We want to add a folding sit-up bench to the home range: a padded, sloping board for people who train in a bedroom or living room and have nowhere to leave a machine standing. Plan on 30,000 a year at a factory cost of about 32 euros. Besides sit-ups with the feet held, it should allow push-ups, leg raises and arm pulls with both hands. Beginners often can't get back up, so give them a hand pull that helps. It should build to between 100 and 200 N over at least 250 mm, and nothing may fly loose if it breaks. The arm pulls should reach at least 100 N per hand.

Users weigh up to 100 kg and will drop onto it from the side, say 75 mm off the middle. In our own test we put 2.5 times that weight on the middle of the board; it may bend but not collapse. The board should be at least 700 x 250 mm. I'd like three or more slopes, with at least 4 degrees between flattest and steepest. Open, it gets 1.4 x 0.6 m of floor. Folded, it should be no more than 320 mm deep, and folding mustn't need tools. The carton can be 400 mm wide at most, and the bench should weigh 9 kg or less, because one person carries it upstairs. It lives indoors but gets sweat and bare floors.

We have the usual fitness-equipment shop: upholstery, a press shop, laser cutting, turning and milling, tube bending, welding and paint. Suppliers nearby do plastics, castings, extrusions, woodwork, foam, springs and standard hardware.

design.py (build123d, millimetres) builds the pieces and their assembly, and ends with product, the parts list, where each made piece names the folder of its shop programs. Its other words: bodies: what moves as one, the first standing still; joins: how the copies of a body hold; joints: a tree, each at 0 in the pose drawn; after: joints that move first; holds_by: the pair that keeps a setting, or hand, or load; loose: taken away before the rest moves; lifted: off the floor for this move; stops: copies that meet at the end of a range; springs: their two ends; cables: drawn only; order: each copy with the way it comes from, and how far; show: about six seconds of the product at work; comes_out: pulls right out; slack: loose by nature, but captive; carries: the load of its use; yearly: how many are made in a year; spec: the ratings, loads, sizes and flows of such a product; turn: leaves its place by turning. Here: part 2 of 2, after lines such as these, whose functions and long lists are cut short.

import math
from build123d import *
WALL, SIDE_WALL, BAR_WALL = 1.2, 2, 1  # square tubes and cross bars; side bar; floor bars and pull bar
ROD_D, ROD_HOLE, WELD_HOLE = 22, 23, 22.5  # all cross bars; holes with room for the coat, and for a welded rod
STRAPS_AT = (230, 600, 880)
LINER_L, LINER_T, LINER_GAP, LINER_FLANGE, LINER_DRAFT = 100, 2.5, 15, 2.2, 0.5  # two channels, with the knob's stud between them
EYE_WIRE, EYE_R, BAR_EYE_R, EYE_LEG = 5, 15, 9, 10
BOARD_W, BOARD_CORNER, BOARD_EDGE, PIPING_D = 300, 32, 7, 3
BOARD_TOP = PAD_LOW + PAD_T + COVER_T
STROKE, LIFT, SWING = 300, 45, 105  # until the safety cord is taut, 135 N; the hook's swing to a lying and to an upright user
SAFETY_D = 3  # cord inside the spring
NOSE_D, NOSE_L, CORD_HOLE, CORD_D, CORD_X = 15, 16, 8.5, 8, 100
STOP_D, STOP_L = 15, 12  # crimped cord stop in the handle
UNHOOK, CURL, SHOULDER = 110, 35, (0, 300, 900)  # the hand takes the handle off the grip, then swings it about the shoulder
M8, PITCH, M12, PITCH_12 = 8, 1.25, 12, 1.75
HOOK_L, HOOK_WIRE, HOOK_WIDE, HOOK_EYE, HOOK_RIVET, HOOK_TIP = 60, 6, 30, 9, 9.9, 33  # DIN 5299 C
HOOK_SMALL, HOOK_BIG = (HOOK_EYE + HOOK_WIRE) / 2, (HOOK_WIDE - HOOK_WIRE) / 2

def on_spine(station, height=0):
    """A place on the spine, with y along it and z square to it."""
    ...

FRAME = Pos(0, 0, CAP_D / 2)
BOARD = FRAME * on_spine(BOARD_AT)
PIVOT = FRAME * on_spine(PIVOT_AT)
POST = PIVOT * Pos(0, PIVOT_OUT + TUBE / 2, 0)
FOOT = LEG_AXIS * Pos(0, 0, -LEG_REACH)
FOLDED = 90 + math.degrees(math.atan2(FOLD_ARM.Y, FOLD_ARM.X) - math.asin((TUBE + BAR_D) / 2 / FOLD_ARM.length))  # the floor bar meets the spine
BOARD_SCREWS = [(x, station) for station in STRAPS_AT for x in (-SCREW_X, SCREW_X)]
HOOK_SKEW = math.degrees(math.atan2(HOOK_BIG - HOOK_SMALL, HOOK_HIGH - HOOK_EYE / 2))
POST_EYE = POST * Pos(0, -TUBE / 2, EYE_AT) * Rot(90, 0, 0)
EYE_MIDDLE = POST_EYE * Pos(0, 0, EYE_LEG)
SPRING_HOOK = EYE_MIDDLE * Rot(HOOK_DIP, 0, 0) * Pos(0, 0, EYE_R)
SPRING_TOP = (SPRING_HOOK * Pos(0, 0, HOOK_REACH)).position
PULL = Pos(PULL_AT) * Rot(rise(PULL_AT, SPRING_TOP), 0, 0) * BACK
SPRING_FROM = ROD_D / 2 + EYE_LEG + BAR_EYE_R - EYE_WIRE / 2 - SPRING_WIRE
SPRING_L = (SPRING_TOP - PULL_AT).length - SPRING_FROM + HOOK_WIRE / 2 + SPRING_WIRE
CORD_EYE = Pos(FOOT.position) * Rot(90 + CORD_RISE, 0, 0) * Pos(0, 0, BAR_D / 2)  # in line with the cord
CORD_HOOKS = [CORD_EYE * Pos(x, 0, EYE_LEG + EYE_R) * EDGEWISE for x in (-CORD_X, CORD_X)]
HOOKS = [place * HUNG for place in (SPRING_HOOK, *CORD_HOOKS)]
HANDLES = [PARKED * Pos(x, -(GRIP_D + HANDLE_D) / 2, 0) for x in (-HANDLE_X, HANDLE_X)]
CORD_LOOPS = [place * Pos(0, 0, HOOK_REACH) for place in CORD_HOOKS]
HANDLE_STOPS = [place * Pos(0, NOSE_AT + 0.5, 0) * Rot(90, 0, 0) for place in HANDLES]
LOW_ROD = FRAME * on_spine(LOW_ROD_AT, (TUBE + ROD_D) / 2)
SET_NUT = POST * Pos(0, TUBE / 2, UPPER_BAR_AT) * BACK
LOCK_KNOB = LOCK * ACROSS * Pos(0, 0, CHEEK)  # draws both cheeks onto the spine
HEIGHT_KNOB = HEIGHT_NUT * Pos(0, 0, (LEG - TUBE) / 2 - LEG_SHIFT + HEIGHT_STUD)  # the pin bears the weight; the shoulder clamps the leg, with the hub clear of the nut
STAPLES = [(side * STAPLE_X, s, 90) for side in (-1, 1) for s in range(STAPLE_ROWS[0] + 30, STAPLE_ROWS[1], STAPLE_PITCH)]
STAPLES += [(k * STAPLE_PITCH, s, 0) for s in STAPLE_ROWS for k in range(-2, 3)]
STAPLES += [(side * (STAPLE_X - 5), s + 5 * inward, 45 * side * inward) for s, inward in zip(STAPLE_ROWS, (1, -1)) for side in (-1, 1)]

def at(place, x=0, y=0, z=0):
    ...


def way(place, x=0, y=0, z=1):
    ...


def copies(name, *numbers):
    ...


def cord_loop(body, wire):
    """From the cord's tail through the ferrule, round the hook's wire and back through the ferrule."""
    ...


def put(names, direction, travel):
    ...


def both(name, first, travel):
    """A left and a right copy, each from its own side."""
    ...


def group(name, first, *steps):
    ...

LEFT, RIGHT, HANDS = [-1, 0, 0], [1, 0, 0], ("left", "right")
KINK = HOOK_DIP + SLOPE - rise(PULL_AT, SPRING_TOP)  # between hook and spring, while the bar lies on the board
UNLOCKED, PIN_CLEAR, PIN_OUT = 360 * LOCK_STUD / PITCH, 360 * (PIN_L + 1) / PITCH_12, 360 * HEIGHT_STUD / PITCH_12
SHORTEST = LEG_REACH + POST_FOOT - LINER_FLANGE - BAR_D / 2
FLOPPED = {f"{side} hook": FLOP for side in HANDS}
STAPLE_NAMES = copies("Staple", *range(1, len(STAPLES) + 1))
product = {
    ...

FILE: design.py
    "joints": [
        # The lock stud holds the post open, or folded when it is screwed into the bracket's other hole; between them the hand holds it
        {"name": "fold", "type": "hinge", "on": "frame", "moves": "post", "at": at(PIVOT), "axis": LEFT, "range": [0, FOLDED], "after": {"lock": UNLOCKED, **FLOPPED}, "holds_by": "hand", "lifted": True},
        {"name": "lock", "type": "screw", "on": "post", "moves": "lock knob", "at": at(LOCK_KNOB), "axis": RIGHT, "pitch": PITCH, "range": [0, UNLOCKED], "comes_out": True},
        {"name": "height", "type": "slide", "on": "post", "moves": "leg", "at": at(FOOT), "axis": way(POST), "range": [0, SHORTEST], "after": {"pin": PIN_CLEAR}, "holds_by": ["Leg-1", "Leg liner-1"], "comes_out": True, "lifted": True},
        {"name": "pin", "type": "screw", "on": "post", "moves": "height knob", "at": at(HEIGHT_KNOB), "axis": way(HEIGHT_KNOB), "pitch": PITCH_12, "range": [0, PIN_OUT], "comes_out": True},
        {"name": "swing", "type": "hinge", "on": "post", "moves": "hook", "at": at(EYE_MIDDLE), "axis": LEFT, "range": [0, SWING], "slack": True},
        {"name": "clip", "type": "hinge", "on": "hook", "moves": "gate", "at": at(HOOKS[0], HOOK_SMALL, 0, HOOK_RIVET), "axis": way(HOOKS[0], y=-1, z=0), "range": [0, 30], "holds_by": ["Hook gate-1", "Snap hook-1"]},
        {"name": "pull", "type": "turn-slide", "on": "hook", "moves": "pull bar", "at": list(SPRING_TOP), "axis": way(PULL, z=-1), "about": LEFT, "range": {"slide": [0, STROKE], "turn": [-KINK, 0]}, "after": {"swing": LIFT}, "holds_by": "load"},
        *[{"name": f"{side} hook", "type": "hinge", "on": "leg", "moves": f"{side} hook", "at": at(place), "axis": RIGHT, "slack": True, "holds_by": "load"} for side, place in zip(HANDS, CORD_HOOKS)],
        *[{"name": f"{side} cord", "type": "turn-slide", "on": "frame", "moves": f"{side} handle", "at": at(place, *SHOULDER), "axis": out, "about": LEFT,
           "range": {"slide": [0, UNHOOK], "turn": [0, CURL]}, "after": {f"{side} cord.slide": UNHOOK}, "loose": True} for side, place, out in zip(HANDS, HANDLES, (LEFT, RIGHT))],
    ],
    "stops": [{"joint": "fold", "at": 0, "between": ["Hinge bracket-1", "Spine-1"]}, {"joint": "fold", "at": FOLDED, "between": ["Floor bar-2", "Spine-1"]},
              {"joint": "height", "at": SHORTEST, "between": ["Floor bar-2", "Leg liner-1"]}],
    "springs": [{"copy": "Spring-1", "from": ["pull bar", at(PULL, z=SPRING_FROM)], "to": ["hook", at(PULL, z=SPRING_FROM + SPRING_L)]}],
    "cables": [
        # Sheathed elastic cords, 710 from ferrule to stop when slack and 130 N at twice that; parked they pull 2 N, too little to fold the post
        *[{"d": CORD_D, "finish": "#c0202c rubber", "through": [*cord_loop(f"{side} hook", wire), *[[f"{side} handle", at(stop, z=z), way(stop)] for z in (-NOSE_L, STOP_L)]]}
          for side, wire, stop in zip(HANDS, CORD_LOOPS, HANDLE_STOPS)],
        # Braided safety cord, 2 kN, tied to hook and bar eye: it takes a hard pull and holds a broken spring. Its slack, as long as the stroke, lies folded in the coils; drawn straight
        {"d": SAFETY_D, "finish": "white fabric", "through": [["hook", list(SPRING_TOP), way(PULL, z=-1)], ["pull bar", at(PULL, z=ROD_D / 2 + EYE_LEG + BAR_EYE_R), way(PULL, z=-1)]]},
    ],
    "order": [
        {"put": ["Spine-1"]},
        put("Floor bar-1", way(on_spine(0), y=-1, z=0), 60),
        put("Roller rod-1", way(LOW_ROD), 40),
        put(copies("Strap", 1, 2, 3), way(BOARD), 40),
        put(copies("Weld nut", 1, 2), RIGHT, 30),
        put("Spine plug-1", way(POST, y=1, z=0), 30),
        *both("Foot cap", 1, 40), *both("Red roller", 1, 140), *both("Round plug", 3, 30),
        group("side bar", "Side bar-1", put("Bar plate-1", RIGHT, 250)),
        put("@side bar", RIGHT, 320),
        *[put(copies(name, 1, 2), RIGHT, 25) for name in ("Plate washer", "Plate lock washer", "Plate screw")],
        *both("Grip", 1, 110), *both("Side bar plug", 1, 30),
        group("post", "Post-1",
              put(["Hinge bracket-1", "Eye-1"], way(POST_EYE), 40),
              put(["Weld nut-5", "Height nut-1"], way(HEIGHT_KNOB), 30),
              put(copies("Weld nut", 3, 4), LEFT, 30),
              put("Roller rod-2", RIGHT, 200),
              put("Post plug-1", way(POST), 30),
              *[{"put": [f"Leg liner-{k}"], "path": [[x, 0, 0], way(POST, z=-LINER_L - 10)]} for k, x in ((1, 2 * WALL), (2, -2 * WALL))]),
        put("@post", way(HEIGHT_KNOB), 150),
        *both("Pivot washer", 1, 20),
        put("Pivot bolt-1", RIGHT, 70),
        put("Lock nut-1", LEFT, 20),
        put(["Lock knob-1", "Lock stud-1"], RIGHT, 70),
        group("leg", "Floor bar-2", put("Leg-1", way(POST), 40), put(copies("Eye", 2, 3), way(CORD_EYE), 40), *both("Foot cap", 3, 40)),
        put("@leg", way(POST, z=-1), 150),
        put(["Height knob-1", "Height stud-1"], way(HEIGHT_KNOB), 30),
        group("board", "Core-1",
              *[put(f"Tee nut-{k + 1}", way(on_spine(s)), 20) for k, (x, s) in enumerate(BOARD_SCREWS)],
              put("Pad-1", way(BOARD), 60),
              put("Backing-1", way(BOARD, z=-1), 60),
              group("cover", "Cover-1", *[put(name, way(BOARD, z=-1), 100) for name in ("Piping-1", "Left band-1", "Right band-1")]),
              put("@cover", way(BOARD), 120),  # its hem is wrapped under afterwards
              *[put(name, way(on_spine(s), z=-1), 20) for name, (x, s, turn) in zip(STAPLE_NAMES, STAPLES)]),
        put("@board", way(BOARD), 80),
        *[put(f"{name}-{k + 1}", way(on_spine(s), z=-1), 25) for name in ("Board washer", "Board lock washer", "Board screw") for k, (x, s) in enumerate(BOARD_SCREWS)],
        put("Upper bar-1", RIGHT, 300),
        put("Set screw-1", way(SET_NUT), 30),
        put("Jam nut-1", way(SET_NUT), 15),
        *both("Red roller", 3, 140), *both("Black roller", 1, 230), *both("Grip", 3, 110), *both("Round plug", 1, 30), *both("Round plug", 5, 30),
        *[{"put": [f"Snap hook-{k + 1}", f"Hook gate-{k + 1}"], "turn": {"at": at(place), "axis": way(place, y=-1, z=0), "angle": -90 - HOOK_SKEW},
           "path": [way(place, x=-22, z=2), way(place, z=40)]} for k, place in enumerate((SPRING_HOOK, *CORD_HOOKS))],  # the sprung gates give way
        group("pull bar", "Pull bar-1", put("Bar eye-1", way(PULL), 30), *both("Grip", 5, 110), *both("Pull bar plug", 1, 30)),
        put("@pull bar", way(POST), 60),
        put("Spring-1", way(PULL, y=-1, z=0), 60),
        *both("Cord handle", 1, UNHOOK),
        *[put(f"Cord stop-{k + 1}", way(place), 15) for k, place in enumerate(HANDLE_STOPS)],
        put(copies("Ferrule", 1, 2), way(CORD_EYE), 30),
    ],
    "show": [
        {"move": {"swing": LIFT, "pull.turn": -KINK, **{f"{side} cord.slide": UNHOOK for side in HANDS}}, "seconds": 0.7},
        {"move": {"pull.slide": STROKE, **{f"{side} cord.turn": CURL for side in HANDS}}, "seconds": 1},
        {"move": {"pull.slide": 0, **{f"{side} cord.turn": 0 for side in HANDS}}, "seconds": 0.8},
        {"move": {"swing": 0, "pull.turn": 0, **{f"{side} cord.slide": 0 for side in HANDS}}, "seconds": 0.6},
        {"move": {"lock": UNLOCKED}, "seconds": 0.5},
        {"move": {"fold": FOLDED, **FLOPPED}, "seconds": 1.1},
        {"move": {"fold": 0, **dict.fromkeys(FLOPPED, 0)}, "seconds": 1},
        {"move": {"lock": 0}, "seconds": 0.5},
    ],
    "carries": [{"on": ["Cover-1"], "newtons": 1000}],
    "spec": {"size": [1200, None, None], "grams": 10420, "loads": [
        *[{"on": name, "newtons": 320, "way": [0, 0, -1]} for name in copies("Grip", 1, 2)],  # push-ups
        *[{"on": name, "newtons": 250, "way": way(POST)} for name in copies("Black roller", 1, 2)],  # feet hooked under the rollers
        *[{"on": name, "newtons": 300, "way": way(POST_EYE)} for name in copies("Grip", 3, 4)],  # leg raises
        *[{"on": name, "newtons": 130, "way": way(CORD_HOOKS[0])} for name in copies("Eye", 2, 3)],  # cords at full stretch
        {"on": "Eye-1", "newtons": 250, "way": way(POST_EYE)},  # a hard pull on the spring and its taut safety cord
        {"on": "Cover-1", "newtons": 1000, "way": [0, 0, -1], "at": at(FRAME * on_spine(STRAPS_AT[1], BOARD_TOP), x=BOARD_W / 4)},  # sitting down from the side
    ]},
}
